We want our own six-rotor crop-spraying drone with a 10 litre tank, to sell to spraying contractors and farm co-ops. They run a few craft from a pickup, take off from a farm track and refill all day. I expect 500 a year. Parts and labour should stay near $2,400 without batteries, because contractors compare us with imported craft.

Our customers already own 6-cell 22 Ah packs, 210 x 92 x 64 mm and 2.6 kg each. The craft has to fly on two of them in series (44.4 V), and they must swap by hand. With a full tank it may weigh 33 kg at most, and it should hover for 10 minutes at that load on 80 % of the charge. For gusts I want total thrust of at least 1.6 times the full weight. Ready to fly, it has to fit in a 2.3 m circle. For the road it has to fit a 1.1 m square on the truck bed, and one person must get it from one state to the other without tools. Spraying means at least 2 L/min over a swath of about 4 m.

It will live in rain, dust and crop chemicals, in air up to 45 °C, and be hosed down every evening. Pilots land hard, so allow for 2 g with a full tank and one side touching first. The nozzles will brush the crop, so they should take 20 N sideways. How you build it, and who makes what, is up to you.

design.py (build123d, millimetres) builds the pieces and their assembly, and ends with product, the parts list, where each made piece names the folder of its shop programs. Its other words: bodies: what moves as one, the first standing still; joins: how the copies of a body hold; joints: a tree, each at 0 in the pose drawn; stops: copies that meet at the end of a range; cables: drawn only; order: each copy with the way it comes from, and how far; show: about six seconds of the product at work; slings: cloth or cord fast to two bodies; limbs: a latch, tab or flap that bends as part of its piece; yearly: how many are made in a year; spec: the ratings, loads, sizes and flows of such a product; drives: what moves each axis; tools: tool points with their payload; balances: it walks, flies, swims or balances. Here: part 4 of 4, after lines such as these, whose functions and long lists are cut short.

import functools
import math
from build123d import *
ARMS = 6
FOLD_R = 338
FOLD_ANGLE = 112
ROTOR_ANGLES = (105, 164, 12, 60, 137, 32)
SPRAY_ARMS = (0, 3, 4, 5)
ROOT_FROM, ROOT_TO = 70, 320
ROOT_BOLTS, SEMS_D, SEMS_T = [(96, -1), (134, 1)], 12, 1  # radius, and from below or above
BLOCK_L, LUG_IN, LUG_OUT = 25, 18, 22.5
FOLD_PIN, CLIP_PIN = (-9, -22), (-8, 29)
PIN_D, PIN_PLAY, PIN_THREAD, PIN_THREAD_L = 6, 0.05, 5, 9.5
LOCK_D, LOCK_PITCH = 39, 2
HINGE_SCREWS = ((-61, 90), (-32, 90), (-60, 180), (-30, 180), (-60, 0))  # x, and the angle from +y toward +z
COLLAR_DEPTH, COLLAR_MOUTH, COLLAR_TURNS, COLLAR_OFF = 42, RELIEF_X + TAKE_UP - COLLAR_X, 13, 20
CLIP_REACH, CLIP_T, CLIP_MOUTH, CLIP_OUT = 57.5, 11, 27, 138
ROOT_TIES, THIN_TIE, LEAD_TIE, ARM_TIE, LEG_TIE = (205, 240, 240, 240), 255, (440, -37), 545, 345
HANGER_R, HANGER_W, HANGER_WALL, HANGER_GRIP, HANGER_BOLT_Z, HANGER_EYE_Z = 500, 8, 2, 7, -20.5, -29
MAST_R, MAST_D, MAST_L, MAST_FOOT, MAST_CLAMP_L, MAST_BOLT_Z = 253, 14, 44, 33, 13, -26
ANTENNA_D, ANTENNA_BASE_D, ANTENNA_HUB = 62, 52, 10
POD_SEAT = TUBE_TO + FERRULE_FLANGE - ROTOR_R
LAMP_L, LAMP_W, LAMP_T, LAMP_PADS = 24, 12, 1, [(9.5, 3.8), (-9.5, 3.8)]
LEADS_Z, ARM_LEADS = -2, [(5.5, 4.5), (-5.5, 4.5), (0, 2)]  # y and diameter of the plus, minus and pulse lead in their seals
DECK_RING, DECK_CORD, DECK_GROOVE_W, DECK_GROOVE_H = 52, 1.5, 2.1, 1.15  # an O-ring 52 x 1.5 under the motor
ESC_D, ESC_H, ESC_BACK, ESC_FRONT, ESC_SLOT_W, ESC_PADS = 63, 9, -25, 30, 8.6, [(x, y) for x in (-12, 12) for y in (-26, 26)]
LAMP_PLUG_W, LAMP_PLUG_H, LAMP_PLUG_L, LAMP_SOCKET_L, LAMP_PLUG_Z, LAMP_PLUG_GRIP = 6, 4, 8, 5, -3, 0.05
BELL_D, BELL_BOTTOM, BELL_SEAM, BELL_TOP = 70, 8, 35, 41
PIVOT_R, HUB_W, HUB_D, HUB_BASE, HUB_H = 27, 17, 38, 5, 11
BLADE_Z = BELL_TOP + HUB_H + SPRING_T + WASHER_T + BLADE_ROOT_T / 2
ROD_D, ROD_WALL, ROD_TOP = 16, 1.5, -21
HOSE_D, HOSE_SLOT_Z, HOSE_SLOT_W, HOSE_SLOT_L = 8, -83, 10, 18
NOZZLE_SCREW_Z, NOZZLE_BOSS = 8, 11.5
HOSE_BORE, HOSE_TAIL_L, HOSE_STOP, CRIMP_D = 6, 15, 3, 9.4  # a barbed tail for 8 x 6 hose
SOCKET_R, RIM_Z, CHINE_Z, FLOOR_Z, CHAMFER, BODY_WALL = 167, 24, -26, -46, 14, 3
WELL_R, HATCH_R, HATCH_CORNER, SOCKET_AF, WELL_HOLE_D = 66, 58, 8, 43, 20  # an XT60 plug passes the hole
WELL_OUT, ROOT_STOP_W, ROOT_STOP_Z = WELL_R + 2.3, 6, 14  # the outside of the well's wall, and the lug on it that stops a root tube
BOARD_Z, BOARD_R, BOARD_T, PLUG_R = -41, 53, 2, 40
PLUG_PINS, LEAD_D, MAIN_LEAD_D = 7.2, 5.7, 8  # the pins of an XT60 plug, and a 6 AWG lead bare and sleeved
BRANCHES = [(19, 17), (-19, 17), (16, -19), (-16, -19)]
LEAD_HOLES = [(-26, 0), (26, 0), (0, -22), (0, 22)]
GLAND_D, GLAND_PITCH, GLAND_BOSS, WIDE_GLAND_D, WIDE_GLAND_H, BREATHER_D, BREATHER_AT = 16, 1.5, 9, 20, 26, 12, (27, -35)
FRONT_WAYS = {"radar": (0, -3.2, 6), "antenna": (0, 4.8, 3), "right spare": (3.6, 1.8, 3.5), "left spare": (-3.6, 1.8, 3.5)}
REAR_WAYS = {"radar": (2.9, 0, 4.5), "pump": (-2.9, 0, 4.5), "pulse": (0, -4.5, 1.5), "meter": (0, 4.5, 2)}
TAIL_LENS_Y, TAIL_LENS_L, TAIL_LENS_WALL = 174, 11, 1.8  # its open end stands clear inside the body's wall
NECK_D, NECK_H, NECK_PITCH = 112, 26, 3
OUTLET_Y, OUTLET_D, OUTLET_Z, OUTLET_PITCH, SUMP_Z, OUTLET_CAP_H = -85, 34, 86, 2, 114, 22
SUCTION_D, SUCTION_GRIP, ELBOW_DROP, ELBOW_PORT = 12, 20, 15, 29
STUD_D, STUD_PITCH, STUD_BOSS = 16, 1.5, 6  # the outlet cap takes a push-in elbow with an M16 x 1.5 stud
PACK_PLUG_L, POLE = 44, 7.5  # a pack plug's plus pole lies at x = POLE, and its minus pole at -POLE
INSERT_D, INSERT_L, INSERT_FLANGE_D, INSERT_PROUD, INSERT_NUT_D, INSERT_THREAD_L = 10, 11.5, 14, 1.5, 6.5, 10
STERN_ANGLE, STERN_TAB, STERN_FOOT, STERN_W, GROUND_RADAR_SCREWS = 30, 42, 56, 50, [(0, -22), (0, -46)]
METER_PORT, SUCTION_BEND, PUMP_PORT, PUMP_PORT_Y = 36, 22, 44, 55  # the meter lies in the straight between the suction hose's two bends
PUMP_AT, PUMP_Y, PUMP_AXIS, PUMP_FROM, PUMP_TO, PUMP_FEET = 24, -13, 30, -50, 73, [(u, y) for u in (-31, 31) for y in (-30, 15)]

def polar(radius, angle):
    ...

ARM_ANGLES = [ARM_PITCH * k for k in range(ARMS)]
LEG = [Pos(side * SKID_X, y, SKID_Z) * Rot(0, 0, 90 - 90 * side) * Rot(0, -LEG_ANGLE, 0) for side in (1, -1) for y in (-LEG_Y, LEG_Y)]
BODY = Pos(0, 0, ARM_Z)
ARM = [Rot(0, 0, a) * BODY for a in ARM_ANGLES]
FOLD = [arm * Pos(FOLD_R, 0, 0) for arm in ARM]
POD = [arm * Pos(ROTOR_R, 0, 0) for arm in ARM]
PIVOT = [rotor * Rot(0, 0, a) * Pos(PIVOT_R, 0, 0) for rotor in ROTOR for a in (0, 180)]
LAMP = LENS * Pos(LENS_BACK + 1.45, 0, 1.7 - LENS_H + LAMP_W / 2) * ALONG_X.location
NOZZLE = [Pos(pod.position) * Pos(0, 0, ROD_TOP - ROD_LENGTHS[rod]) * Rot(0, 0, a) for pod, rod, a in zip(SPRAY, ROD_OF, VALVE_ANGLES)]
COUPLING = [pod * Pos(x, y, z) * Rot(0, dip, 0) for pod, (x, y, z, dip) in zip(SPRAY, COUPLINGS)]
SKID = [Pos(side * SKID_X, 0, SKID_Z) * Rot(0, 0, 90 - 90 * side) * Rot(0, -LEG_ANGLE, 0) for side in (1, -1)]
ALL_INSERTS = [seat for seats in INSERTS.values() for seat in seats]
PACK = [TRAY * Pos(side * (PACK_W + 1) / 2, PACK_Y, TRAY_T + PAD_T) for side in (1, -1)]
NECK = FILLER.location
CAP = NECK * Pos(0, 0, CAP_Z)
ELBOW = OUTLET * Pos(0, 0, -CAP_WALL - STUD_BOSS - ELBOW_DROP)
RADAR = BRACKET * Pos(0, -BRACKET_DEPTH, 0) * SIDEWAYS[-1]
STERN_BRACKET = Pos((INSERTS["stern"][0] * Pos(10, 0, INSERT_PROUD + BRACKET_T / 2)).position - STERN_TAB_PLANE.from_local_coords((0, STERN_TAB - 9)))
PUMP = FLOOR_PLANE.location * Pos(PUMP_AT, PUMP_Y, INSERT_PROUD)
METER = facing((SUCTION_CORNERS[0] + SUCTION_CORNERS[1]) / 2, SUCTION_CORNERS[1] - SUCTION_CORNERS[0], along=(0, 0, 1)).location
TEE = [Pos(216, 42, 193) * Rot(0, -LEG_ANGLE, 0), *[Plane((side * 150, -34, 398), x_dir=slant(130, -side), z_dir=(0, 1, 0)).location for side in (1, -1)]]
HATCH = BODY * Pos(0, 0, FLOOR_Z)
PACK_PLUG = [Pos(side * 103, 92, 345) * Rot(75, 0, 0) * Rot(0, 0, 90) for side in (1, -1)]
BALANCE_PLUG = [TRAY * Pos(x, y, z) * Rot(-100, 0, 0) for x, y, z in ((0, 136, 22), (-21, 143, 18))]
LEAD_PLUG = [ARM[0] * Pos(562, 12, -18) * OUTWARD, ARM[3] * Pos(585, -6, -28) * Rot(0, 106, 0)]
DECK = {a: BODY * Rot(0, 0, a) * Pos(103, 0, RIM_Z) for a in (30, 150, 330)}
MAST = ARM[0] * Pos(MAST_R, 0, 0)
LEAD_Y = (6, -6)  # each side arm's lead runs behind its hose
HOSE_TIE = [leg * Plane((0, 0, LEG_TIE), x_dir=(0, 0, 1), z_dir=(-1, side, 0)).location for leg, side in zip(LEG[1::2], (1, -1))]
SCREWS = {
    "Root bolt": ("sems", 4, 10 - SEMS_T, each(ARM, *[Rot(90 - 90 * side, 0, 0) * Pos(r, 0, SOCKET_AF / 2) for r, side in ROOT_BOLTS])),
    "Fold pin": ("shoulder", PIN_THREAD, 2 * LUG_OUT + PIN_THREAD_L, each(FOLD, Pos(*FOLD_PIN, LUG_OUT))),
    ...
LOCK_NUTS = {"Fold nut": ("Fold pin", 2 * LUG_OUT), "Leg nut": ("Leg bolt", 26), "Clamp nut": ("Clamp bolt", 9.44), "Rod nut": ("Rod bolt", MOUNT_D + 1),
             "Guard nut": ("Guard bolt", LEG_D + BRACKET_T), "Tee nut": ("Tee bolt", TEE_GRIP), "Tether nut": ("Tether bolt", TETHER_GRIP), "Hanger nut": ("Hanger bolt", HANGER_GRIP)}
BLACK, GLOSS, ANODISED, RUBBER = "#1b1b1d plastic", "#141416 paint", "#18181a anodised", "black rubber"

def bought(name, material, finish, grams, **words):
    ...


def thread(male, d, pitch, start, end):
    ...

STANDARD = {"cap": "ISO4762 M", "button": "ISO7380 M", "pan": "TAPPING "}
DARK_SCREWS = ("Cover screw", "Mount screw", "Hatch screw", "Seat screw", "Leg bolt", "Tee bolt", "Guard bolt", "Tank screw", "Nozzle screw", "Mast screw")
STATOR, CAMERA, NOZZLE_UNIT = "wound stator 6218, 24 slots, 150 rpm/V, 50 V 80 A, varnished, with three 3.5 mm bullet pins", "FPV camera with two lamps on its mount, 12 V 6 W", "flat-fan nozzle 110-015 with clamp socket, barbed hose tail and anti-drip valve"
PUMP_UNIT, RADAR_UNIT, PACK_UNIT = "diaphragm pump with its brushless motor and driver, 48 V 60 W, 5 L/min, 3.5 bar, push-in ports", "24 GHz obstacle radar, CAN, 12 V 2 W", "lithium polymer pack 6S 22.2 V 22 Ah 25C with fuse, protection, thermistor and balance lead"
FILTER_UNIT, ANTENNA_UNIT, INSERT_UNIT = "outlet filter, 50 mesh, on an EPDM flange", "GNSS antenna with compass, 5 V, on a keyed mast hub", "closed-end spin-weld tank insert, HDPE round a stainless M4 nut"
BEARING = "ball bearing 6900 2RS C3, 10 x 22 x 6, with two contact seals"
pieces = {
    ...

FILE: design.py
    "Stator": bought(STATOR, "electrical steel M270-35A", "steel", 165),
    "Winding": bought(STATOR, "copper", "copper", 85),
    "Magnet ring": bought("steel ring 70 x 27 lined with 28 neodymium magnets", "steel", GLOSS, 115),
    "Outer ring": bought(BEARING, "bearing steel 100Cr6", "steel", 6.5),
    "Inner ring": bought(BEARING, "bearing steel 100Cr6", "steel", 3),
    "Speed controller": bought("round potted speed controller 63 x 9 for a 62 mm motor pod, 14S, 80 A peak, six 63 V hybrid capacitors for 14 A of ripple, bullet sockets, 12 V lamp socket", "epoxy", "#30343a plastic", 55),
    "Lamp plug": bought("keyed 2-pole crimp plug, 2 mm pitch", "PA6", "white plastic", 0.3),
    "Deck ring": {"bought": f"ORING {DECK_RING}x{DECK_CORD}", "material": "rubber EPDM", "finish": RUBBER},
    "Phase sleeve": bought(STATOR, "PA6", BLACK, 0.6),
    "Balance putty": bought("two-part epoxy balancing putty", "epoxy", "#3f6fb5 plastic", 0.1),
    "Flight controller": bought("flight controller with gyroscopes, accelerometers and barometer, 5 V 3 W", "aluminium", "#22262b paint", 95),
    "Power module": bought("power module 60 V to 5 V 3 A and 12 V 3 A, fused, with voltage sensing", "aluminium", "#22262b paint", 35),
    "CAN hub": bought("CAN hub, four ports, 12 V", "ABS", BLACK, 15),
    "Receiver": bought("2.4 GHz control, telemetry and video receiver, 12 V 3 W", "ABS", "#3a3d42 plastic", 25),
    "Status lamp": bought("status LED module 5 V 0.5 W", "PC", "white plastic", 5),
    "Antenna": bought(ANTENNA_UNIT, "ABS", "#f0efe8 plastic", 35),
    "Antenna base": bought(ANTENNA_UNIT, "ABS", BLACK, 5),
    "Camera": bought(CAMERA, "ABS", BLACK, 70),
    "Headlamp": bought(CAMERA, "PC", "white plastic", 2),
    "Camera lens": bought(CAMERA, "glass", "#30343c paint", 1),
    "Radar": bought(RADAR_UNIT, "ABS", BLACK, 130),
    "Radome": bought(RADAR_UNIT, "PC", "#a9abad plastic", 7),
    "Ground radar": bought("24 GHz terrain radar, CAN, 12 V 2 W", "ABS", BLACK, 110, threads=[thread(False, 3, 0.5, (x, y, 0), (x, y, -8)) for x, y in GROUND_RADAR_SCREWS]),
    "Pack": bought(PACK_UNIT, "lithium cells", "#f2d214 plastic", 2570),
    "Pack boot": bought(PACK_UNIT, "PVC", BLACK, 30),
    "Balance plug": bought("7-pole balance plug on the pack's lead", "PA6", "white plastic", 1),
    "Pack plug": bought("anti-spark plug pair of the QS8 class, 8 mm contacts, 150 A, 300 A for 10 s", "PA6", "#f0b81c plastic", 45),
    "Arm plug": bought("XT60 plug pair, board mount, 60 A", "PA6", "#f0b81c plastic", 8),
    "Lead plug": bought("sealed 3-pole plug for a rotary nozzle, capped", "PA6", BLACK, 5),
    "Strap": bought("webbing battery strap 20 mm with buckles", "fabric", "black fabric", 18, flexible=True),
    "Pump": bought(PUMP_UNIT, "aluminium", BLACK, 290),
    "Pump rotor": bought(PUMP_UNIT, "steel", "steel", 100),
    "Flow meter": bought("in-line turbine flow meter 0.2 to 6 L/min, 5 V, push-in ports", "acetal (POM)", BLACK, 30),
    "Filter": bought(FILTER_UNIT, "PP", "light grey plastic", 4),
    "Filter flange": bought(FILTER_UNIT, "rubber EPDM", RUBBER, 2),
    "Outlet neck": bought("spin-weld tank fitting M34 x 2", "HDPE", "#ececea plastic", 15, threads=[thread(True, OUTLET_D, OUTLET_PITCH, (0, 0, 0), (0, 0, 20))]),
    "Outlet elbow": bought("push-in stud elbow 12 mm, M16 x 1.5, with its own collet and O-rings", "acetal (POM)", BLACK, 28, threads=[thread(True, STUD_D, STUD_PITCH, (0, 0, ELBOW_DROP + 8), (0, 0, ELBOW_DROP))]),
    "Vent": bought("snap-in breather valve 6 mm", "rubber EPDM", RUBBER, 1),
    "Nozzle body": bought(NOZZLE_UNIT, "acetal (POM)", BLACK, 42, threads=[thread(False, 3, 0.5, (0, -NOZZLE_BOSS, NOZZLE_SCREW_Z), (0, -ROD_D / 2, NOZZLE_SCREW_Z))]),
    "Nozzle cap": bought(NOZZLE_UNIT, "acetal (POM)", "#12b489 plastic", 12),
    "Hose crimp": bought("crimp ferrule for 8 mm hose, 14 long", "stainless steel 304", "stainless steel", 2),
    "Hose coupling": bought("push-in coupling 8 mm", "acetal (POM)", BLACK, 6),
    "Coupling ring": bought("push-in coupling 8 mm", "acetal (POM)", "#4a62d8 plastic", 0.5),
    "Hose tee": bought("push-in tee 8 mm", "acetal (POM)", BLACK, 10),
    "Tee ring": bought("push-in tee 8 mm", "acetal (POM)", "#4a62d8 plastic", 0.5),
    "Root tie": bought("cable tie 8 x 200", "PA6", BLACK, 2, flexible=True),
    "Leg tie": bought("cable tie 8 x 150", "PA6", BLACK, 1.5, flexible=True),
    "Thin tie": bought("cable tie 4 x 200", "PA6", BLACK, 1, flexible=True),
    "Arm tie": bought("cable tie 4 x 160", "PA6", BLACK, 1, flexible=True),
    "Bundle tie": bought("cable tie 2.5 x 100", "PA6", BLACK, 0.3, flexible=True),
    "Gland": {"bought": "GLAND M16", "material": "PA6", "finish": BLACK},
    **{name: bought(f"cable gland M20 x 1.5, IP68, with a slit four-hole insert for {', '.join(str(d) for *_, d in ways.values())} mm", "PA6", BLACK, 11, threads=[thread(True, WIDE_GLAND_D, GLAND_PITCH, (0, 0, 8), (0, 0, 0))])
       for name, ways in (("Front gland", FRONT_WAYS), ("Rear gland", REAR_WAYS))},
    "Breather": bought("screw-in membrane vent M12 x 1.5, IP68", "PA6", BLACK, 2.5, threads=[thread(True, BREATHER_D, GLAND_PITCH, (0, 0, 8), (0, 0, 0))]),
    "Well grommet": bought("slit three-hole grommet for a 20 mm hole, IP65", "rubber EPDM", RUBBER, 3),
    "Tank insert": bought(INSERT_UNIT, "HDPE", "#ececea plastic", 0.7),

    "Insert nut": bought(INSERT_UNIT, "stainless steel 304", "stainless steel", 1.9, threads=[thread(False, 4, 0.7, (0, 0, INSERT_PROUD), (0, 0, INSERT_PROUD - INSERT_THREAD_L))]),
    "Root bolt": bought("socket cap screw M4 x 10 with captive washer 12 x 1", "stainless steel 304", "blackened steel", 2.8, threads=[thread(True, 4, 0.7, (0, 0, 0), (0, 0, SEMS_T - 10))]),
    "Fold pin": bought("shoulder screw 6 x 45, M5", "stainless steel 304", "stainless steel", 14, threads=[thread(True, PIN_THREAD, 0.8, (0, 0, -2 * LUG_OUT), (0, 0, -2 * LUG_OUT - PIN_THREAD_L))]),
    "Deck bush": bought("flanged compression limiter M3, 5 x 3, knurled to 5.3", "stainless steel 304", "stainless steel", 0.6),
    "Bearing spring": bought("bearing preload wave washer 17 x 21.5, 1.6 high when free, 40 N at 0.8 mm", "stainless spring steel 301", "stainless steel", 0.3, flexible=True),
    "Shaft washer": bought("DIN 9021 washer M4", "stainless steel 304", "stainless steel", 0.8),
    "Insert": {"bought": "INSERT M3x4"},
    "Clinch nut": {"bought": "CLINCH M3"},
    "Clip pin": bought("pin 4 x 45, one end knurled to 4.3", "stainless steel 304", "blackened steel", 4.4),
    "Tube pin": bought("pin 4 x 36, one end knurled to 4.3", "stainless steel 304", "stainless steel", 3.5),
    "Clip washer": bought("stack of six disc spring washers DIN 2093 C, 4.2 x 8 x 0.2, in series, 2.7 high when free, 37 N at 1.5 mm", "stainless spring steel 301", "stainless steel", 0.3, flexible=True),
    "Blade bush": bought("spacer bush 4.2 x 7 e8 x 11", "stainless steel 304", "stainless steel", 2.1),
    "Blade spring": bought("light wave spring washer 7.2 x 14, 1.4 high when free, 100 N at 0.7 mm", "stainless spring steel 301", "stainless steel", 0.2, flexible=True),
    "Blade washer": bought("thrust washer 7.2 x 16 x 0.5", "acetal (POM)", BLACK, 0.1),
    **{name: {"bought": f"{STANDARD[kind]}{d}x{length}", "material": "stainless steel 304", "finish": "blackened steel" if name in DARK_SCREWS else "stainless steel"} for name, (kind, d, length, _) in SCREWS.items() if kind in STANDARD},
    **{name: {"bought": f"ISO10511 M{SCREWS[screw][1]}", "material": "stainless steel 304", "finish": "stainless steel"} for name, (screw, _) in LOCK_NUTS.items()},
}


def of(name, k=0, count=1):
    """The copies of a piece that belong to the k-th arm, leg or other repeat."""
    return [f"{name}-{k * count + i + 1}" for i in range(count)]


def one(name, k=0):
    return f"{name}-{k + 1}"


def point(frame, x=0, y=0, z=0):
    return [round(v, 2) for v in (frame * Pos(x, y, z)).position]


def toward(frame, x=0, y=0, z=0):
    return [round(v, 5) for v in (frame * Pos(x, y, z)).position - frame.position]


UP, DOWN, NECK_WAY, WORLD = [0, 0, 1], [0, 0, -1], toward(NECK, z=1), Location()
LENSES = ["Blue lens-1", "Red lens-1", "Red lens-2", "Blue lens-2", "Green lens-1", "Green lens-2"]
BLADES = [one("Blade CW" if k % 2 else "Blade CCW", k // 2 * 2 + j) for k in range(ARMS) for j in (0, 1)]
RODS = ["Side rod-1", "Side rod-2", "Front rod-1", "Front rod-2"]
ON_ARM = {"Arm hinge": 1, "Arm tube": 1, "Tube pin": 1, "Ferrule": 1, "Pod housing": 1, "Pod cover": 1, "Speed controller": 1, "Lamp board": 1, "Stator carrier": 1, "Outer ring": 2, "Stator": 1, "Winding": 1,
          "Phase sleeve": 1, "Pod gasket": 1, "Pod seal": 1, "Deck ring": 1, "Lamp plug": 1, "Bearing spring": 1, "Deck bush": 4, "Pod screw": 4, "Carrier screw": 4, "Cover screw": 4}
ON_SPRAY_ARM = {"Hose hanger": 1, "Hanger bolt": 1, "Hanger nut": 1, "Rod mount": 1, "Mount screw": 4, "Rod bolt": 1, "Rod nut": 1, "Nozzle body": 1, "Nozzle cap": 1, "Nozzle screw": 1, "Hose crimp": 1, "Hose coupling": 1, "Coupling ring": 2}
ON_ROTOR = {"Inner ring": 2, "Bearing spacer": 1, "Magnet ring": 1, "Balance putty": 1, "Bell cap": 1, "Motor shaft": 1, "Shaft washer": 1, "Shaft screw": 1, "Propeller hub": 1, "Hub screw": 4, "Hub plate": 1,
            "Blade bush": 2, "Blade spring": 2, "Blade washer": 4, "Blade bolt": 2}


def gathered(counts, k):
    return [copy for name, count in counts.items() for copy in of(name, k, count)]


bodies = {"frame": [], "filler cap": ["Filler cap-1", "Cap seal-1", "Vent-1"], "pump rotor": ["Pump rotor-1"]}
for k in range(ARMS):
    bodies[f"arm {k + 1}"] = [*gathered(ON_ARM, k), LENSES[k]]
    bodies[f"collar {k + 1}"] = of("Lock collar", k)
    bodies[f"clip {k + 1}"] = of("Arm clip", k)
    bodies[f"rotor {k + 1}"] = gathered(ON_ROTOR, k)
    bodies[f"blade {k + 1}a"], bodies[f"blade {k + 1}b"] = [BLADES[2 * k]], [BLADES[2 * k + 1]]
for s, k in enumerate(SPRAY_ARMS):
    bodies[f"arm {k + 1}"] += [*gathered(ON_SPRAY_ARM, s), RODS[s]]
bodies["arm 1"] += ["Lead plug-1", "Bundle tie-1"]
bodies["arm 4"] += ["Lead plug-2", "Bundle tie-2", "Arm tie-1"]

# For transport each hub is turned across its arm, the blades are laid along the tube and the collar is backed off
BLADE_STOW, BLADE_BACK, BLADE_AHEAD = 86, 113, 120
ACROSS = [(a + 90 - angle + 90) % 180 - 90 for a, angle in zip(ARM_ANGLES, ROTOR_ANGLES)]
STOWED = {}
for k in range(ARMS):
    left = 1 if (ROTOR_ANGLES[k] + ACROSS[k] - ARM_ANGLES[k]) % 360 == 90 else -1
    STOWED |= {f"rotor {k + 1}": ACROSS[k], f"blade {k + 1}a": left * BLADE_STOW, f"blade {k + 1}b": -left * BLADE_STOW}
UNLOCKED = {f"collar {k + 1}": 360 * COLLAR_TURNS for k in range(ARMS)}
# Each folded arm snaps into the swung-out clip of its neighbour, which is its stop
JAW_ROOT, JAW_SPREAD = (5 - CLIP_REACH, 15.6), 7.5
CLIPS_OUT = {f"clip {k + 1}": CLIP_OUT for k in range(ARMS)}
jaws = [{"name": f"{side} jaw {k + 1}", "of": one("Arm clip", k), "box": [[-CLIP_REACH - 25, -CLIP_T, min(up * 8, up * 25)], [JAW_ROOT[0], CLIP_T, max(up * 8, up * 25)]],
         "at": point(FOLD[k] * Pos(*CLIP_PIN), x=JAW_ROOT[0], z=up * JAW_ROOT[1]), "axis": toward(FOLD[k], y=up), "range": [0, JAW_SPREAD]}
        for k in range(ARMS) for side, up in (("upper", 1), ("lower", -1))]
SPREAD = {jaw["name"]: JAW_SPREAD for jaw in jaws}

joints = [{"name": "filler cap", "type": "screw", "on": "frame", "moves": "filler cap", "at": point(CAP), "axis": NECK_WAY, "pitch": NECK_PITCH, "range": [0, 1800], "comes_out": True},
          {"name": "pump", "type": "hinge", "on": "frame", "moves": "pump rotor", "at": point(PUMP, z=PUMP_AXIS), "axis": [0, 1, 0]}]
stops, joins = [], []
for k in range(ARMS):
    n, before, arm, rotor = k + 1, (k - 1) % ARMS + 1, f"arm {k + 1}", f"rotor {k + 1}"
    joints += [
        {"name": f"fold {n}", "type": "hinge", "on": "frame", "moves": arm, "at": point(FOLD[k], *FOLD_PIN), "axis": DOWN, "range": [0, FOLD_ANGLE],
         "after": {**UNLOCKED, **STOWED, f"fold {before}": 60, f"clip {before}": CLIP_OUT, f"upper jaw {before}": JAW_SPREAD, f"lower jaw {before}": JAW_SPREAD},
         "holds_by": [one("Lock collar", k), one("Root hinge", k)]},
        {"name": f"collar {n}", "type": "screw", "on": arm, "moves": f"collar {n}", "at": point(FOLD[k]), "axis": toward(FOLD[k], x=1), "pitch": LOCK_PITCH, "range": [0, 360 * COLLAR_OFF], "comes_out": True},
        {"name": f"clip {n}", "type": "hinge", "on": "frame", "moves": f"clip {n}", "at": point(FOLD[k], *CLIP_PIN), "axis": DOWN, "range": [0, CLIP_OUT], "holds_by": [one("Clip washer", k), one("Arm clip", k)]},
        {"name": rotor, "type": "hinge", "on": arm, "moves": rotor, "at": point(POD[k]), "axis": UP},
        *[{"name": f"blade {n}{side}", "type": "hinge", "on": rotor, "moves": f"blade {n}{side}", "at": point(PIVOT[2 * k + j], z=BLADE_Z), "axis": UP, "range": [-BLADE_AHEAD, BLADE_BACK] if k % 2 else [-BLADE_BACK, BLADE_AHEAD],
           "holds_by": [one("Blade washer", 4 * k + 2 * j), BLADES[2 * k + j]]} for j, side in enumerate("ab")]]
    stops += [{"joint": f"fold {n}", "at": 0, "between": [one("Arm hinge", k), one("Root hinge", k)]},
              {"joint": f"fold {n}", "at": FOLD_ANGLE, "between": [one("Arm tube", k), f"Arm clip-{before}"]},
              {"joint": f"clip {n}", "at": CLIP_OUT, "between": [one("Arm clip", k), one("Root hinge", k)]}]
    joins += [[one(a, k), one(b, k), how] for a, b, how in (
        ("Socket ring", "Root tube", "press"), ("Clip pin", "Root hinge", "press"), ("Tube pin", "Arm hinge", "press"), ("Motor shaft", "Bell cap", "press"),
        ("Arm tube", "Arm hinge", "glue"), ("Stator", "Stator carrier", "glue"), ("Magnet ring", "Bell cap", "glue"), ("Phase sleeve", "Stator carrier", "glue"), ("Balance putty", "Magnet ring", "glue"),
        ("Pod seal", "Pod housing", "press"), ("Lamp plug", "Speed controller", "press"))]
    joins += [[one("Well grommet", k), "Centre body-1", "snap"], [one("Socket plug", k), "Centre body-1", "press"]]
    joins += [[LENSES[k], one("Pod housing", k), "glue"], [one("Lamp board", k), LENSES[k], "glue"], [one("Arm plug", k), "Distribution board-1", "solder"]]
    joins += [[one("Insert", k), "Centre body-1", "press"]]  # knurled and melted in
    joins += [[one("Outer ring", 2 * k), one("Stator carrier", k), "press"], *[[ring, one("Motor shaft", k), "press"] for ring in of("Inner ring", k, 2)]]
    joins += [[bush, one("Pod housing", k), "press"] for bush in of("Deck bush", k, 4)]
for s, k in enumerate(SPRAY_ARMS):
    joins += [[one("Nozzle body", s), RODS[s], "clamp"], [one("Hose crimp", s), one("Nozzle body", s), "crimp"], [one("Root tie", s), one("Root tube", k), "tie"], [one("Hose hanger", s), one("Arm tube", k), "clamp"],
              [one("Tank clamp", s), one("Leg", s), "clamp"], [one("Skid sleeve", s), one("Skid", s // 2), "press"], [one("Clinch nut", s), "Radar bracket-1", "press"]]
joins += [[one("Leg tie", i), one("Leg", 2 * i + 1), "tie"] for i in range(2)]
joins += [[one("Tank insert", i), "Tank-1", "weld"] for i in range(len(ALL_INSERTS))]
joins += [[module, "Centre body-1", "glue"] for module in ("Power module-1", "CAN hub-1", "Receiver-1", "Tail lens-1", "Canopy gasket-1")]
joins += [["Controller pad-1", "Controller plate-1", "glue"], ["Flight controller-1", "Controller pad-1", "glue"], ["Status lamp-1", "Tail lens-1", "glue"], ["Tray pad-1", "Battery tray-1", "glue"],
          ["Hatch gasket-1", "Hatch-1", "glue"], ["Thin tie-1", "Root tube-4", "tie"], ["Arm tie-1", "Arm tube-4", "tie"], ["Mast clamp-1", "Root tube-1", "clamp"], ["Vent-1", "Filler cap-1", "snap"], ["Cap seal-1", "Filler cap-1", "press"], ["Filler neck-1", "Tank-1", "weld"], ["Outlet neck-1", "Tank-1", "weld"]]
joins += [[strap, held, "tie"] for strap in of("Strap", 0, 2) for held in ("Pack-1", "Pack-2", "Battery tray-1")]  # buckled


# ---------------------------------------------------------------- order of assembly
def put(copies, way=None, travel=30, **words):
    return {"put": [copies] if isinstance(copies, str) else list(copies), **({"from": way, "travel": travel} if way else {}), **words}


def built(name, steps, way, travel):
    return [{"group": name, "steps": steps}, put(f"@{name}", way, travel)]


def driven(name, k=0, count=None):
    """Screws go in along their own axes."""
    _, _, length, places = SCREWS[name]
    ways = {}
    for i in range(k * count, (k + 1) * count) if count else range(len(places)):
        ways.setdefault(tuple(toward(places[i], z=1)), []).append(one(name, i))
    return [put(copies, list(way), length + 4) for way, copies in ways.items()]


def bolted(name, k=0, count=None):
    """Bolts, and then their lock nuts from the other side."""
    steps = driven(LOCK_NUTS[name][0], k, count)
    return steps + [put([f"{name}-{copy.rpartition('-')[2]}" for copy in step["put"]], [-v for v in step["from"]], 14) for step in steps]


def motor_steps(k):
    bell = [put(one("Bell cap", k)), put(one("Motor shaft", k), UP, 45), put(one("Magnet ring", k), DOWN, 40), put(one("Balance putty", k), DOWN, 10)]
    return [put(one("Stator carrier", k)), put([one("Outer ring", 2 * k), one("Inner ring", 2 * k)], DOWN, 10), put(one("Bearing spacer", k), UP, 30), put(one("Bearing spring", k), UP, 10),
            put([one("Outer ring", 2 * k + 1), one("Inner ring", 2 * k + 1)], UP, 10), put([one("Stator", k), one("Winding", k), one("Phase sleeve", k)], UP, 45), *built(f"bell {k + 1}", bell, UP, 40), put(one("Shaft washer", k), DOWN, 5), *driven("Shaft screw", k, 1)]


def pod_steps(k):
    """The speed controller plugs on the motor's pins from below, and the cover carries no lead."""
    back = toward(POD[k], x=-1)
    return [put(one("Pod housing", k)), put(of("Deck bush", k, 4), DOWN, 18), put(one("Deck ring", k), UP, 15), *built(f"motor {k + 1}", motor_steps(k), UP, 30), *driven("Carrier screw", k, 4),
            *built(f"lamp {k + 1}", [put(LENSES[k]), put(one("Lamp board", k), UP, 12)], DOWN, 18),
            *built(f"controller {k + 1}", [put(one("Speed controller", k)), put(one("Lamp plug", k), toward(POD[k], x=1), 8)], DOWN, 25), put(one("Pod seal", k), back, 55),
            put(one("Pod gasket", k), DOWN, 12), put(one("Pod cover", k), DOWN, 15), *driven("Cover screw", k, 4)]


def arm_steps(k):
    out, back, side = (toward(ARM[k], *way) for way in ((1, 0, 0), (-1, 0, 0), (0, 1, 0)))
    mast = [] if k else [put("Mast clamp-1", back, 210), *bolted("Clamp nut", 8, 1)]
    return [put(one("Root tube", k)), put(one("Root hinge", k), out, 70), *driven("Hinge screw", k, len(HINGE_SCREWS)), *mast, put(one("Socket ring", k), back, 130),
            put(one("Arm clip", k), side, 25), put(one("Clip washer", k), side, 15), put(one("Clip pin", k), UP, 50),
            put(one("Arm hinge", k), out, 45), *bolted("Fold nut", k, 1), put(one("Arm tube", k), out, 50), put(one("Tube pin", k), UP, 45), put(one("Ferrule", k), out, 55), put(one("Lock collar", k), out, 335),
            *[put(one("Hose hanger", s), out, 180) for s, arm in enumerate(SPRAY_ARMS) if arm == k], *built(f"pod {k + 1}", pod_steps(k), out, 60), *driven("Pod screw", k, 4)]


def propeller_steps(k):
    """Each propeller is first made up on an arbor and balanced to 2 g mm, by sanding the heavy blade's tip. With its bell it then meets G6.3, 3.2 g mm at 5,700 rpm."""
    washers = of("Blade washer", k, 4)
    return [put(one("Propeller hub", k), UP, 10), *driven("Hub screw", k, 4), put(of("Blade bush", k, 2), UP, 5), put(of("Blade spring", k, 2), UP, 12), put(washers[0::2], UP, 12),
            put(BLADES[2 * k:2 * k + 2], UP, 25), put(washers[1::2], UP, 5), put(one("Hub plate", k), UP, 10), *driven("Blade bolt", k, 2)]


hatch_steps = [put("Hatch-1"), put("Hatch gasket-1", UP, 10), put([*of("Gland", 0, 2), "Front gland-1", "Rear gland-1", "Breather-1"], DOWN, 10),
               *built("board", [put("Distribution board-1"), put(of("Arm plug", 0, ARMS), UP, 10)], UP, 10), *driven("Board screw")]
tank_steps = [put("Tank-1"), *[put([one("Tank insert", i), one("Insert nut", i)], toward(seat, z=1), 14) for i, seat in enumerate(ALL_INSERTS)], put("Filler neck-1", NECK_WAY, 15), put("Outlet neck-1", DOWN, 10),
              put(["Filter-1", "Filter flange-1"], DOWN, 55), put("Outlet cap-1", DOWN, 25), put("Outlet elbow-1", DOWN, 15),
              put(["Pump-1", "Pump rotor-1"], toward(PUMP, z=1), 20), *driven("Tank screw", 2, 4),
              put("Battery tray-1", UP, 25), *built("radar bracket", [put("Radar bracket-1"), put(of("Clinch nut", 0, 4), [0, 1, 0], 5)], [0, -1, 0], 120),
              *built("ground radar", [put("Stern bracket-1"), put("Ground radar-1", DOWN, 10), *driven("Stern screw")], DOWN, 60),
              *driven("Bracket screw"), put("Tray pad-1", UP, 25), put(["Radar-1", "Radome-1"], [0, -1, 0], 100), *driven("Radar screw"),
              put("Tether-1", NECK_WAY, 20), *bolted("Tether nut")]
order = [put("Centre body-1"), put(of("Insert", 0, ARMS), UP, 8), *built("hatch", hatch_steps, DOWN, 45), *driven("Hatch screw"), put(of("Leg seat", 0, 4), DOWN, 15), *driven("Seat screw")]
for k in range(ARMS):
    order += [*built(f"arm {k + 1}", arm_steps(k), toward(ARM[k], x=1), 115), *driven("Root bolt", k, 2), put(one("Well grommet", k), toward(ARM[k], x=-1), 10), put(one("Socket plug", k), UP, 10)]
for s in range(4):
    order += [put(one("Leg", s), toward(LEG[s], z=-1), 50), *bolted("Leg nut", s, 1), put(one("Tank clamp", s), toward(LEG[s], z=-1), 275)]
for s in range(2):
    ends = [toward(SKID[s], y=end) for end in (1, -1)]
    skid = [put(one("Skid", s)), put(one("Skid tee", 2 * s), [0, -1, 0], 210), put(one("Skid tee", 2 * s + 1), [0, 1, 0], 210), *[put(copy, way, 70) for copy, way in zip(of("Skid sleeve", s, 2), ends)]]
    order += [*built(f"skid {s + 1}", skid, toward(SKID[s], z=-1), 45), *bolted("Tee nut", s, 4)]
# The clamps still slide on the legs while they are screwed to the tank, and are drawn tight afterwards
order += [*built("tank", tank_steps, DOWN, 350), *driven("Tank screw", 0, 8), *[step for s in range(4) for step in bolted("Clamp nut", s, 2)]]
order += [put("Mast-1", UP, 15), put(["Antenna-1", "Antenna base-1"], UP, 15), *driven("Mast screw")]
for s, k in enumerate(SPRAY_ARMS):
    nozzle = [put([one("Nozzle body", s), one("Nozzle cap", s)]), put(one("Hose crimp", s), UP, 25)]
    order += [put(one("Rod mount", s), DOWN, 10), *driven("Mount screw", s, 4), put(RODS[s], DOWN, 60), *bolted("Rod nut", s, 1), *built(f"nozzle {s + 1}", nozzle, DOWN, 25), *driven("Nozzle screw", s, 1),
              put([one("Hose coupling", s), *of("Coupling ring", s, 2)], toward(ARM[k], y=1), 30), *bolted("Hanger nut", s, 1), put(one("Root tie", s), in_place="tied")]
order += [put([one("Hose tee", i), *of("Tee ring", i, 3)], [side, 0, 0], 40) for i, side in enumerate((1, 1, -1))]
order += [put("Flow meter-1", DOWN, 40), put("Skid guard-1", DOWN, 40), *bolted("Guard nut"), put(of("Lead plug", 0, 2), DOWN, 20), put([*of("Bundle tie", 0, 2), *of("Leg tie", 0, 2), "Arm tie-1", "Thin tie-1"], in_place="tied"), put("Controller plate-1", UP, 10), *driven("Plate screw"), put("Controller pad-1", UP, 10), put(["Flight controller-1", "Power module-1", "CAN hub-1", "Receiver-1"], UP, 20),
          *built("tail lamp", [put("Tail lens-1"), put("Status lamp-1", [0, -1, 0], 10)], UP, 30), put("Canopy gasket-1", UP, 40),
          put(["Camera-1", "Headlamp-1", "Headlamp-2", "Camera lens-1"], UP, 45), *driven("Camera screw"), put("Canopy-1", UP, 70), *driven("Canopy screw"),
          *built("filler cap", [put("Filler cap-1"), put("Cap seal-1", toward(NECK, z=-1), 25)], NECK_WAY, 25), put("Vent-1", NECK_WAY, 12),
          *[put([one("Pack", s), one("Pack boot", s)], [0, 1, 0], 290) for s in range(2)], put(of("Strap", 0, 2), in_place="wound"), put([*of("Pack plug", 0, 2), *of("Balance plug", 0, 2)], [0, 1, 0], 90)]
for k in range(ARMS):
    order += propeller_steps(k)


# ---------------------------------------------------------------- leads and hoses
# Rails: two 6S packs in series give 44.4 V (50.4 V full): J8, minus of pack 1, its plus, the link, minus of pack 2, its plus, J7.
#   Hover at 30 kg takes 4,200 rpm and 88 A with the pump. Full thrust, 1.8 times the weight, takes 5,700 rpm and 242 A, the most that the supply gives.
#   The pack plugs are rated 150 A, and 300 A for ten seconds; the packs' leads are 8 AWG, and the link and main leads 6 AWG, each main lead held by a gland under its pad.
#   44.4 V: six speed controllers (XT60, 12 AWG, each 14 A in hover and 40 A at full thrust), and through fuses the pump (1.4 A), the power module (0.5 A) and two spare leads.
#   12 V, 3 A from the power module: CAN hub, both radars, receiver, and through the receiver the camera and its lamps. 12 V from each speed controller: its pod's lamp board.
#   5 V, 3 A from the power module: flight controller, antenna, flow meter and status lamp.
# Each motor's three 3.5 mm bullet pins (22 A rated, 52 A at peak torque) stand in the sockets of its speed controller, which takes a pulse lead from the flight controller; there are no brakes or encoders.
#   Each controller's own capacitors carry its ripple, 10.5 A in hover. Its lamp board hangs on a plug, with slack enough to lower the controller off the pins.
# Every lead enters the body through a gland or a grommet, and each pod through a seal; the body breathes through a membrane.
# The pump takes its pulse lead from the flight controller; the flow meter's pulses go back to it, the radars to the CAN hub, the camera to the receiver.
# The flight controller has 16 sockets for its 13 leads: the motors and the flow meter in the lower rows, all others in the upper.
# There is no stop button: disarming stops the drives, and pulling either pack plug isolates the craft.
RED, DARK, PALE, HOSE = "#d8261c rubber", "#151515 rubber", "#d9d9d9 rubber", "#dfe2e2 plastic"
PLUS, MINUS = 1, -1


def cable(d, finish, *runs, stiff=False):
    """Each run is a body, a frame and points in that frame. A stiff one runs straight between its first two points, and between its last two."""
    places = [(body, Vector(point(frame, *p))) for body, frame, points in runs for p in points]
    ahead = [(b[1] - a[1]).normalized() for a, b in zip(places, places[1:])]
    ways = [(a + b).normalized() for a, b in zip(ahead[:1] + ahead, ahead + ahead[-1:])]
    if stiff:
        ways[1], ways[-2] = ahead[0], ahead[-1]
    return {"d": d, "finish": finish, "through": [[body, [round(v, 2) for v in p], [round(v, 3) for v in way]] for (body, p), way in zip(places, ways)]}


def fixed(*points, frame=WORLD):
    return "frame", frame, points


def through_hatch(hole, way):
    (x, y), (dx, dy, _), tip = LEAD_HOLES[hole], (FRONT_WAYS, REAR_WAYS)[hole - 2][way], -GLAND_BOSS - WIDE_GLAND_H
    return fixed(*[(x + dx, y + dy, z) for z in (tip - 2, tip + 4, 0, 14)], frame=HATCH)


def through_gland(hole):
    return fixed(*[(*LEAD_HOLES[hole], z) for z in (-GLAND_BOSS - 25, BOARD_Z - FLOOR_Z)], frame=HATCH)


def pack_pole(pack, pole):
    """The way out of a pole on the craft's half of a pack plug."""
    return fixed(*[(pole * POLE, 0, z) for z in (PACK_PLUG_L, PACK_PLUG_L + 4)], frame=PACK_PLUG[pack])


def along_arm(k, way, y, z):
    """From the well's grommet to the speed controller. Two loose coils in the root tube pay out 50 mm as the arm folds."""
    coils = [(156 + 18 * i, *polar(10.5, math.degrees(math.atan2(z, y) if z < 0 else math.pi / 2) + 90 * i)) for i in range(9)]
    sealed = lambda *places: [(x, ARM_LEADS[way][0], LEADS_Z) for x in places]
    return [fixed(*sealed(WELL_R - 6, WELL_R - 2, WELL_OUT + 4, WELL_OUT + 12), (138, y, z), *coils, (ROOT_TO + 4, y, z), frame=ARM[k]), (f"arm {k + 1}", ARM[k], [(FOLD_R + 22, y, z), (420, y, z), (600, y, z)]),
            (f"arm {k + 1}", POD[k], sealed(POD_SEAT - 12, POD_SEAT, ESC_BACK))]


def controller_socket(x, end, row):
    """The way into one of the flight controller's sockets."""
    return fixed(*[(x, end * y, SOCKET_ROWS[row]) for y in (44, 33)], frame=BODY)


def backward(run):
    return *run[:2], run[2][::-1]


SOCKET_ROWS, MODULE_Z = (RIM_Z + 11, RIM_Z + 17), RIM_Z + 6
cables = []
for k in range(ARMS):
    arm, east, north = f"arm {k + 1}", 1 if k in (0, 1, 5) else -1, 1 if k < 3 else -1
    cables += [cable(4.5, colour, fixed((PLUG_R, y / 2, BOARD_Z + 26), (PLUG_R + 4, 0.7 * y, -6), frame=ARM[k]), *along_arm(k, way, y, -1)) for way, (y, colour) in enumerate(((7, RED), (-7, DARK)))]
    port = east * (5 if k % 3 else 15)
    cables += [cable(2, PALE, backward(controller_socket(port, north, 0)), fixed((port + east * 11, north * 51, RIM_Z + 8), (east * 38, north * 38, RIM_Z + 3), frame=BODY), fixed((52, 2, 6), frame=ARM[k]), *along_arm(k, 2, 4, 6))]
    slack = [(ESC_FRONT + LAMP_PLUG_L - LAMP_SOCKET_L, 1, LAMP_PLUG_Z), (36.5, 4.5, -1.5), (34, 10, -1), (33, 14.5, -2.5), (36, 14, -4.5)]
    cables += [cable(1, colour, (arm, POD[k], [(x, side * y, z) for x, y, z in slack]), (arm, POD[k] * LAMP, [(*pad, 0)])) for side, pad, colour in zip((1, -1), LAMP_PADS, (RED, DARK))]

# Supply: each pack's red lead ends on its plug's plus pole, and its black lead on the minus pole
for s, side in enumerate((1, -1)):
    cables += [cable(6.5, colour, fixed((side * 14, 112, 38 + 4 * pole), (side * 20, 119, 39 + 4 * pole), (side * 37, 128, 45 + 4.5 * pole), (side * 52, 120, 55 + 5.5 * pole), frame=PACK[s]),
                     fixed((pole * POLE, 0, 0), (pole * POLE, 0, 3), frame=PACK_PLUG[s]), stiff=True) for pole, colour in ((PLUS, RED), (MINUS, DARK))]
    cables += [cable(4, DARK, fixed((-side * 34, 113, 38), (-side * 40, 122, 32), frame=PACK[s]), fixed((0, 0, -6), (0, 0, 0), frame=BALANCE_PLUG[s]))]
# The plus of pack 2 goes to J7 and the minus of pack 1 to J8; the link joins the plus of pack 1 to the minus of pack 2
cables += [cable(MAIN_LEAD_D, RED, pack_pole(1, PLUS), fixed((-103, 34, 365), (-109, -11, 344), (-94, -38, 349), (-70, -42, 355), (-34, -9, 365)), through_gland(0), stiff=True),
           cable(MAIN_LEAD_D, DARK, pack_pole(0, MINUS), fixed((93, 21, 356), (41, 4, 364), (30, 1, 374)), through_gland(1), stiff=True),
           cable(MAIN_LEAD_D, RED, pack_pole(0, PLUS), fixed((90, 22, 369), (42, 15, 369), (0, 14, 367), (-89, 19, 358)), backward(pack_pole(1, MINUS)), stiff=True)]
cables += [cable(2, colour, fixed((BRANCHES[0][0] - 1.25 + dx, BRANCHES[0][1], BOARD_Z + BOARD_T), (30 + dx, 22, 0), (44 + dx, 28, RIM_Z + 4), frame=BODY), fixed((-22, 24 + dx, 8), (-10 + 4 * dx, 26, 6), (-10 + 4 * dx, 17, 6), frame=DECK[30])) for dx, colour in ((0, RED), (2.5, DARK))]
cables += [cable(1.5, colour, fixed((10 + dx, 17, 6), (8 + dx, 34, 8), frame=DECK[30]), fixed((0, 92 + dx, MODULE_Z + 6), frame=BODY), fixed((4 + dx, -36, 9), (5 + dx, -19, 6), frame=DECK[150])) for dx, colour in ((-1, RED), (1, DARK))]

# Modules, antenna, camera and lamp
cables += [cable(3, DARK, fixed((-10, -17, 6), (-12, -30, 8), frame=DECK[30]), fixed((70, 10, 40), (44, 46, 43), (26, 55, 42), frame=BODY), controller_socket(15, 1, 1)),
           cable(3, DARK, fixed((10, -17, 6), (10, -32, 8), frame=DECK[30]), fixed((5, 32, 8), (5, 15, 5), frame=DECK[330])),
           cable(3, DARK, fixed((-5, 15, 5), (-10, 28, 8), frame=DECK[330]), fixed((62, -20, 40), (44, -47, 43), (26, -55, 42), frame=BODY), controller_socket(15, -1, 1)),
           cable(3, DARK, fixed((-5, -19, 6), (-10, -32, 9), frame=DECK[150]), fixed((-45, 66, 40), (-24, 60, 41), frame=BODY), controller_socket(-15, 1, 1)),
           cable(3, DARK, fixed((0, -148, RIM_Z + 2.5), (-12, -132, MODULE_Z), (-60, -60, 40), (-96, -5, 36), frame=BODY), fixed((5, 34, 8), (5, 19, 6), frame=DECK[150])),
           cable(2, DARK, fixed((0, TAIL_LENS_Y - TAIL_LENS_L - 5.4, 16), (0, 149, RIM_Z), (0, 130, MODULE_Z), (3, 70, MODULE_Z + 7), frame=BODY), controller_socket(5, 1, 1)),
           cable(3, DARK, fixed((0, -12, MAST_FOOT + MAST_L + ANTENNA_HUB), (0, -10, 60), (2, -14, 32), (-12, -25, 0), (-28, -14, -30), frame=MAST), fixed((170, -14, 416), (90, -24, 404), (45, -24, 384), (13, -18, 375)), through_hatch(2, "antenna"),
                 fixed((20, -36, 0), (37, -44, RIM_Z + 2), (31, -58, RIM_Z + 13), (13, -58, RIM_Z + 17), frame=BODY), controller_socket(5, -1, 1))]

# Radars, pump and flow meter
cables += [cable(6, DARK, fixed((0, -52, 8), (8, -58, 8), (42, -46, 2), frame=RADAR), fixed((108, -172, 180), (146, -132, 240), (136, -98, 298), (108, -52, 362), (56, -40, 366), (17, -30, 368)), through_hatch(2, "radar"),
                 fixed((22, -26, 0), (44, -30, RIM_Z + 6), frame=BODY), fixed((-24, -26, 9), (-5, -28, 6), (-5, -15, 5), frame=DECK[330])),
           cable(4.5, DARK, fixed((57, -20, -8), (75, -20, -10), frame=STERN_BRACKET), fixed((150, 98, 128), (188, 30, 150), (240, -20, 184), (236, -22, 236), (188, 0, 278), (146, 8, 346), (70, 26, 392), (40, 32, 378), (15, 27, 374)), through_hatch(3, "radar"),
                 fixed((26, -12, 0), (50, -22, RIM_Z + 8), frame=BODY), fixed((-24, -32, 12), (5, -32, 7), (5, -15, 5), frame=DECK[330])),
           cable(4.5, DARK, fixed((-24, -20, PUMP_AXIS), (-44, -16, PUMP_AXIS), frame=PUMP), fixed((215, -26, 172), (248, -26, 196), (238, -28, 242), (190, -6, 282), (146, 2, 350), (70, 20, 392), (38, 38, 373), (8, 32, 369)), through_hatch(3, "pump"),
                 fixed((-12, 10, -22), (*BRANCHES[1], BOARD_Z + BOARD_T), frame=BODY)),
           cable(1.5, DARK, fixed((-24, -17, PUMP_AXIS), (-44, -13, PUMP_AXIS), frame=PUMP), fixed((215, -23, 172), (248, -23, 196), (238, -25, 242), (190, -3, 282), (146, 5, 350), (66, 18, 396), (36, 22, 384), (10, 19, 378)), through_hatch(3, "pulse"),
                 fixed((-20, 26, -4), (-39, 35, RIM_Z + 4), (-30, 48, RIM_Z + 19), (-12, 53, RIM_Z + 21), frame=BODY), controller_socket(-5, 1, 1)),
           cable(2, DARK, fixed((-13, 0, 0), (-30, 0, 8), frame=METER), fixed((120, 8, 108), (184, 18, 165), (182, 14, 240), (142, 14, 340), (66, 32, 396), (36, 42, 382), (9, 34, 378)), through_hatch(3, "meter"),
                 fixed((-22, 30, 0), (-36, 42, RIM_Z + 3), (-25, 51, RIM_Z + 11), frame=BODY), controller_socket(-15, 1, 0))]

# Liquid: sump, flow meter, pump, the first tee, a tee on each side, and a hose to each nozzle
cables += [cable(SUCTION_D, HOSE, fixed((0, ELBOW_PORT - SUCTION_GRIP, 0), (0, ELBOW_PORT, 0), frame=ELBOW), fixed((0, 0, -METER_PORT), (0, 0, SUCTION_GRIP - METER_PORT), frame=METER), stiff=True),
           cable(SUCTION_D, HOSE, fixed((0, 0, METER_PORT - SUCTION_GRIP), (0, 0, METER_PORT), frame=METER), fixed(*[(x, PUMP_PORT_Y, PUMP_AXIS) for x in (PUMP_PORT, PUMP_PORT - SUCTION_GRIP)], frame=PUMP), stiff=True),
           cable(HOSE_D, HOSE, fixed((SUCTION_GRIP - PUMP_PORT, PUMP_PORT_Y, PUMP_AXIS), (-45, PUMP_PORT_Y, PUMP_AXIS), frame=PUMP), fixed((-24, 0, 0), (-9, 0, 0), frame=TEE[0])),
           cable(HOSE_D, HOSE, fixed((0, 0, 9), (0, 0, 40), frame=TEE[0]), fixed((178, 44, 288)), fixed((0, -2, -15), frame=HOSE_TIE[0]), fixed((146, 28, 384)), fixed((0, 0, 22), (0, 0, 9), frame=TEE[1]), stiff=True),
           cable(HOSE_D, HOSE, fixed((0, 0, -9), (0, 0, -22), frame=TEE[0]), fixed((222, 43, 146), (198, 45, 121), (125, 50, 94), (0, 52, 98), (-110, 45, 134), (-180, 30, 192), (-172, 38, 280)), fixed((0, -2, -15), frame=HOSE_TIE[1]), fixed((-146, 28, 384)), fixed((0, 0, 22), (0, 0, 9), frame=TEE[2]), stiff=True)]

for s, k in enumerate(SPRAY_ARMS):
    arm, tee = f"arm {k + 1}", TEE[1 if k in (0, 5) else 2]
    start = [(-9, 0, 0), (-22, 0, 0)] if s < 2 else [(0, 0, -9), (0, 0, -34)]
    under = lambda y, sag, count: [fixed((ROOT_TIES[s], y, -23), *[(THIN_TIE + 2, y, -23.5)] * (k == 3), (ROOT_TIES[s] + 45, y, -30 if s else -38), frame=ARM[k]),
                                   (arm, ARM[k], [(385, y, -sag), (LEAD_TIE[0], y, LEAD_TIE[1]), (HANGER_R, 1.3 * y, HANGER_EYE_Z), (ARM_TIE, y, -20), (590, y, -23)][:count])]
    cables += [cable(HOSE_D, HOSE, fixed(*start, frame=tee), *under(0, 44, 5), (arm, COUPLING[s], [(-22, 0, 0), (-7, 0, 0)]), stiff=True),
               cable(HOSE_D, HOSE if s < 2 else "#d9b040 plastic", (arm, COUPLING[s], [(7, 0, 0), (24, 0, 0)]), (arm, POD[k], [(-7, 0, HOSE_SLOT_Z), (0, 0, HOSE_SLOT_Z - 22)]), (arm, NOZZLE[s], [(0, 0, 20), (0, 0, HOSE_STOP)]))]
    if s < 2:
        side = 1 - 2 * s
        cables += [cable(3.5, DARK, fixed((*BRANCHES[2 + s], BOARD_Z + BOARD_T), (side * 6, -20, -24), frame=BODY), backward(through_hatch(2, ("right spare", "left spare")[s])),
                         fixed((side * 16, -23, 378), (side * 45, -19, 390), (side * 150, -6, 406)), *under(LEAD_Y[s], 50, 3 + s), (arm, LEAD_PLUG[s], [(0, 0, -8), (0, 0, 0)]))]

FOLDS = [f"fold {k + 1}" for k in range(ARMS)]
SPUN = {f"rotor {k + 1}": (-1) ** k * 1800 for k in range(ARMS)}
PARKED = {name: angle + SPUN.get(name, 0) for name, angle in STOWED.items()}
product = {
    "name": "Six-rotor crop sprayer, 10 litres",
    "yearly": 500,
    "pieces": pieces,
    "bodies": bodies,
    "joins": joins,
    "joints": joints,
    "stops": stops,
    "limbs": jaws,
    "slings": [["Tether-1", "frame", "filler cap"]],
    "drives": [*[{"joint": f"rotor {k + 1}", "by": [one("Stator", k), one("Magnet ring", k)], "rated": 1.4, "peak": 3.3, "speed": 5700 * 6} for k in range(ARMS)],
               {"joint": "pump", "by": ["Pump-1", "Pump rotor-1"], "rated": 0.15, "peak": 0.3, "speed": 3000 * 6}],
    "tools": [{"on": "Tank-1", "at": [0, 0, 215], "payload_kg": 10}],
    "balances": True,
    "cables": cables,
    "order": order,
    "show": [{"light": True, "seconds": 0.3}, {"move": {**SPUN, "pump": 1800}, "seconds": 3, "steady": True},
             {"move": {**{name: angle for name, angle in PARKED.items() if name in SPUN}, **UNLOCKED}, "seconds": 0.7}, {"move": PARKED, "seconds": 0.7},
             {"move": {**dict.fromkeys(FOLDS, FOLD_ANGLE - 20), **CLIPS_OUT, **SPREAD}, "seconds": 1.2}, {"move": dict.fromkeys(FOLDS, FOLD_ANGLE), "seconds": 0.4},
             {"move": dict.fromkeys(SPREAD, 0), "seconds": 0.1}],
    "spec": {"grams": 20250, "volts": 44.4, "watts": 3800,
             # The tank breathes, so it bears only its head of liquid; the pump's pressure reaches the hoses and nozzles.
             # At full thrust it carries 17 kg of liquid, packs and fittings at 1.8 g
             "loads": [{"in": "Tank-1", "bar": 0.02}, {"on": "Tank-1", "newtons": 300, "way": DOWN, "at": [0, 0, 150]},
                       {"on": "Propeller hub-2", "newtons": 116, "way": UP, "at": point(POD[1], z=BELL_TOP + HUB_BASE)}],
             "flows": [{"of": "water", "bar": 0.02, "in": point(NECK), "out": point(ELBOW, y=ELBOW_PORT - 4), "bore": 8},
                       *[{"of": "water", "bar": 3.5, "in": point(nozzle, z=HOSE_TAIL_L - 2), "out": point(nozzle, z=-66.5), "bore": 1} for nozzle in NOZZLE]]},
}
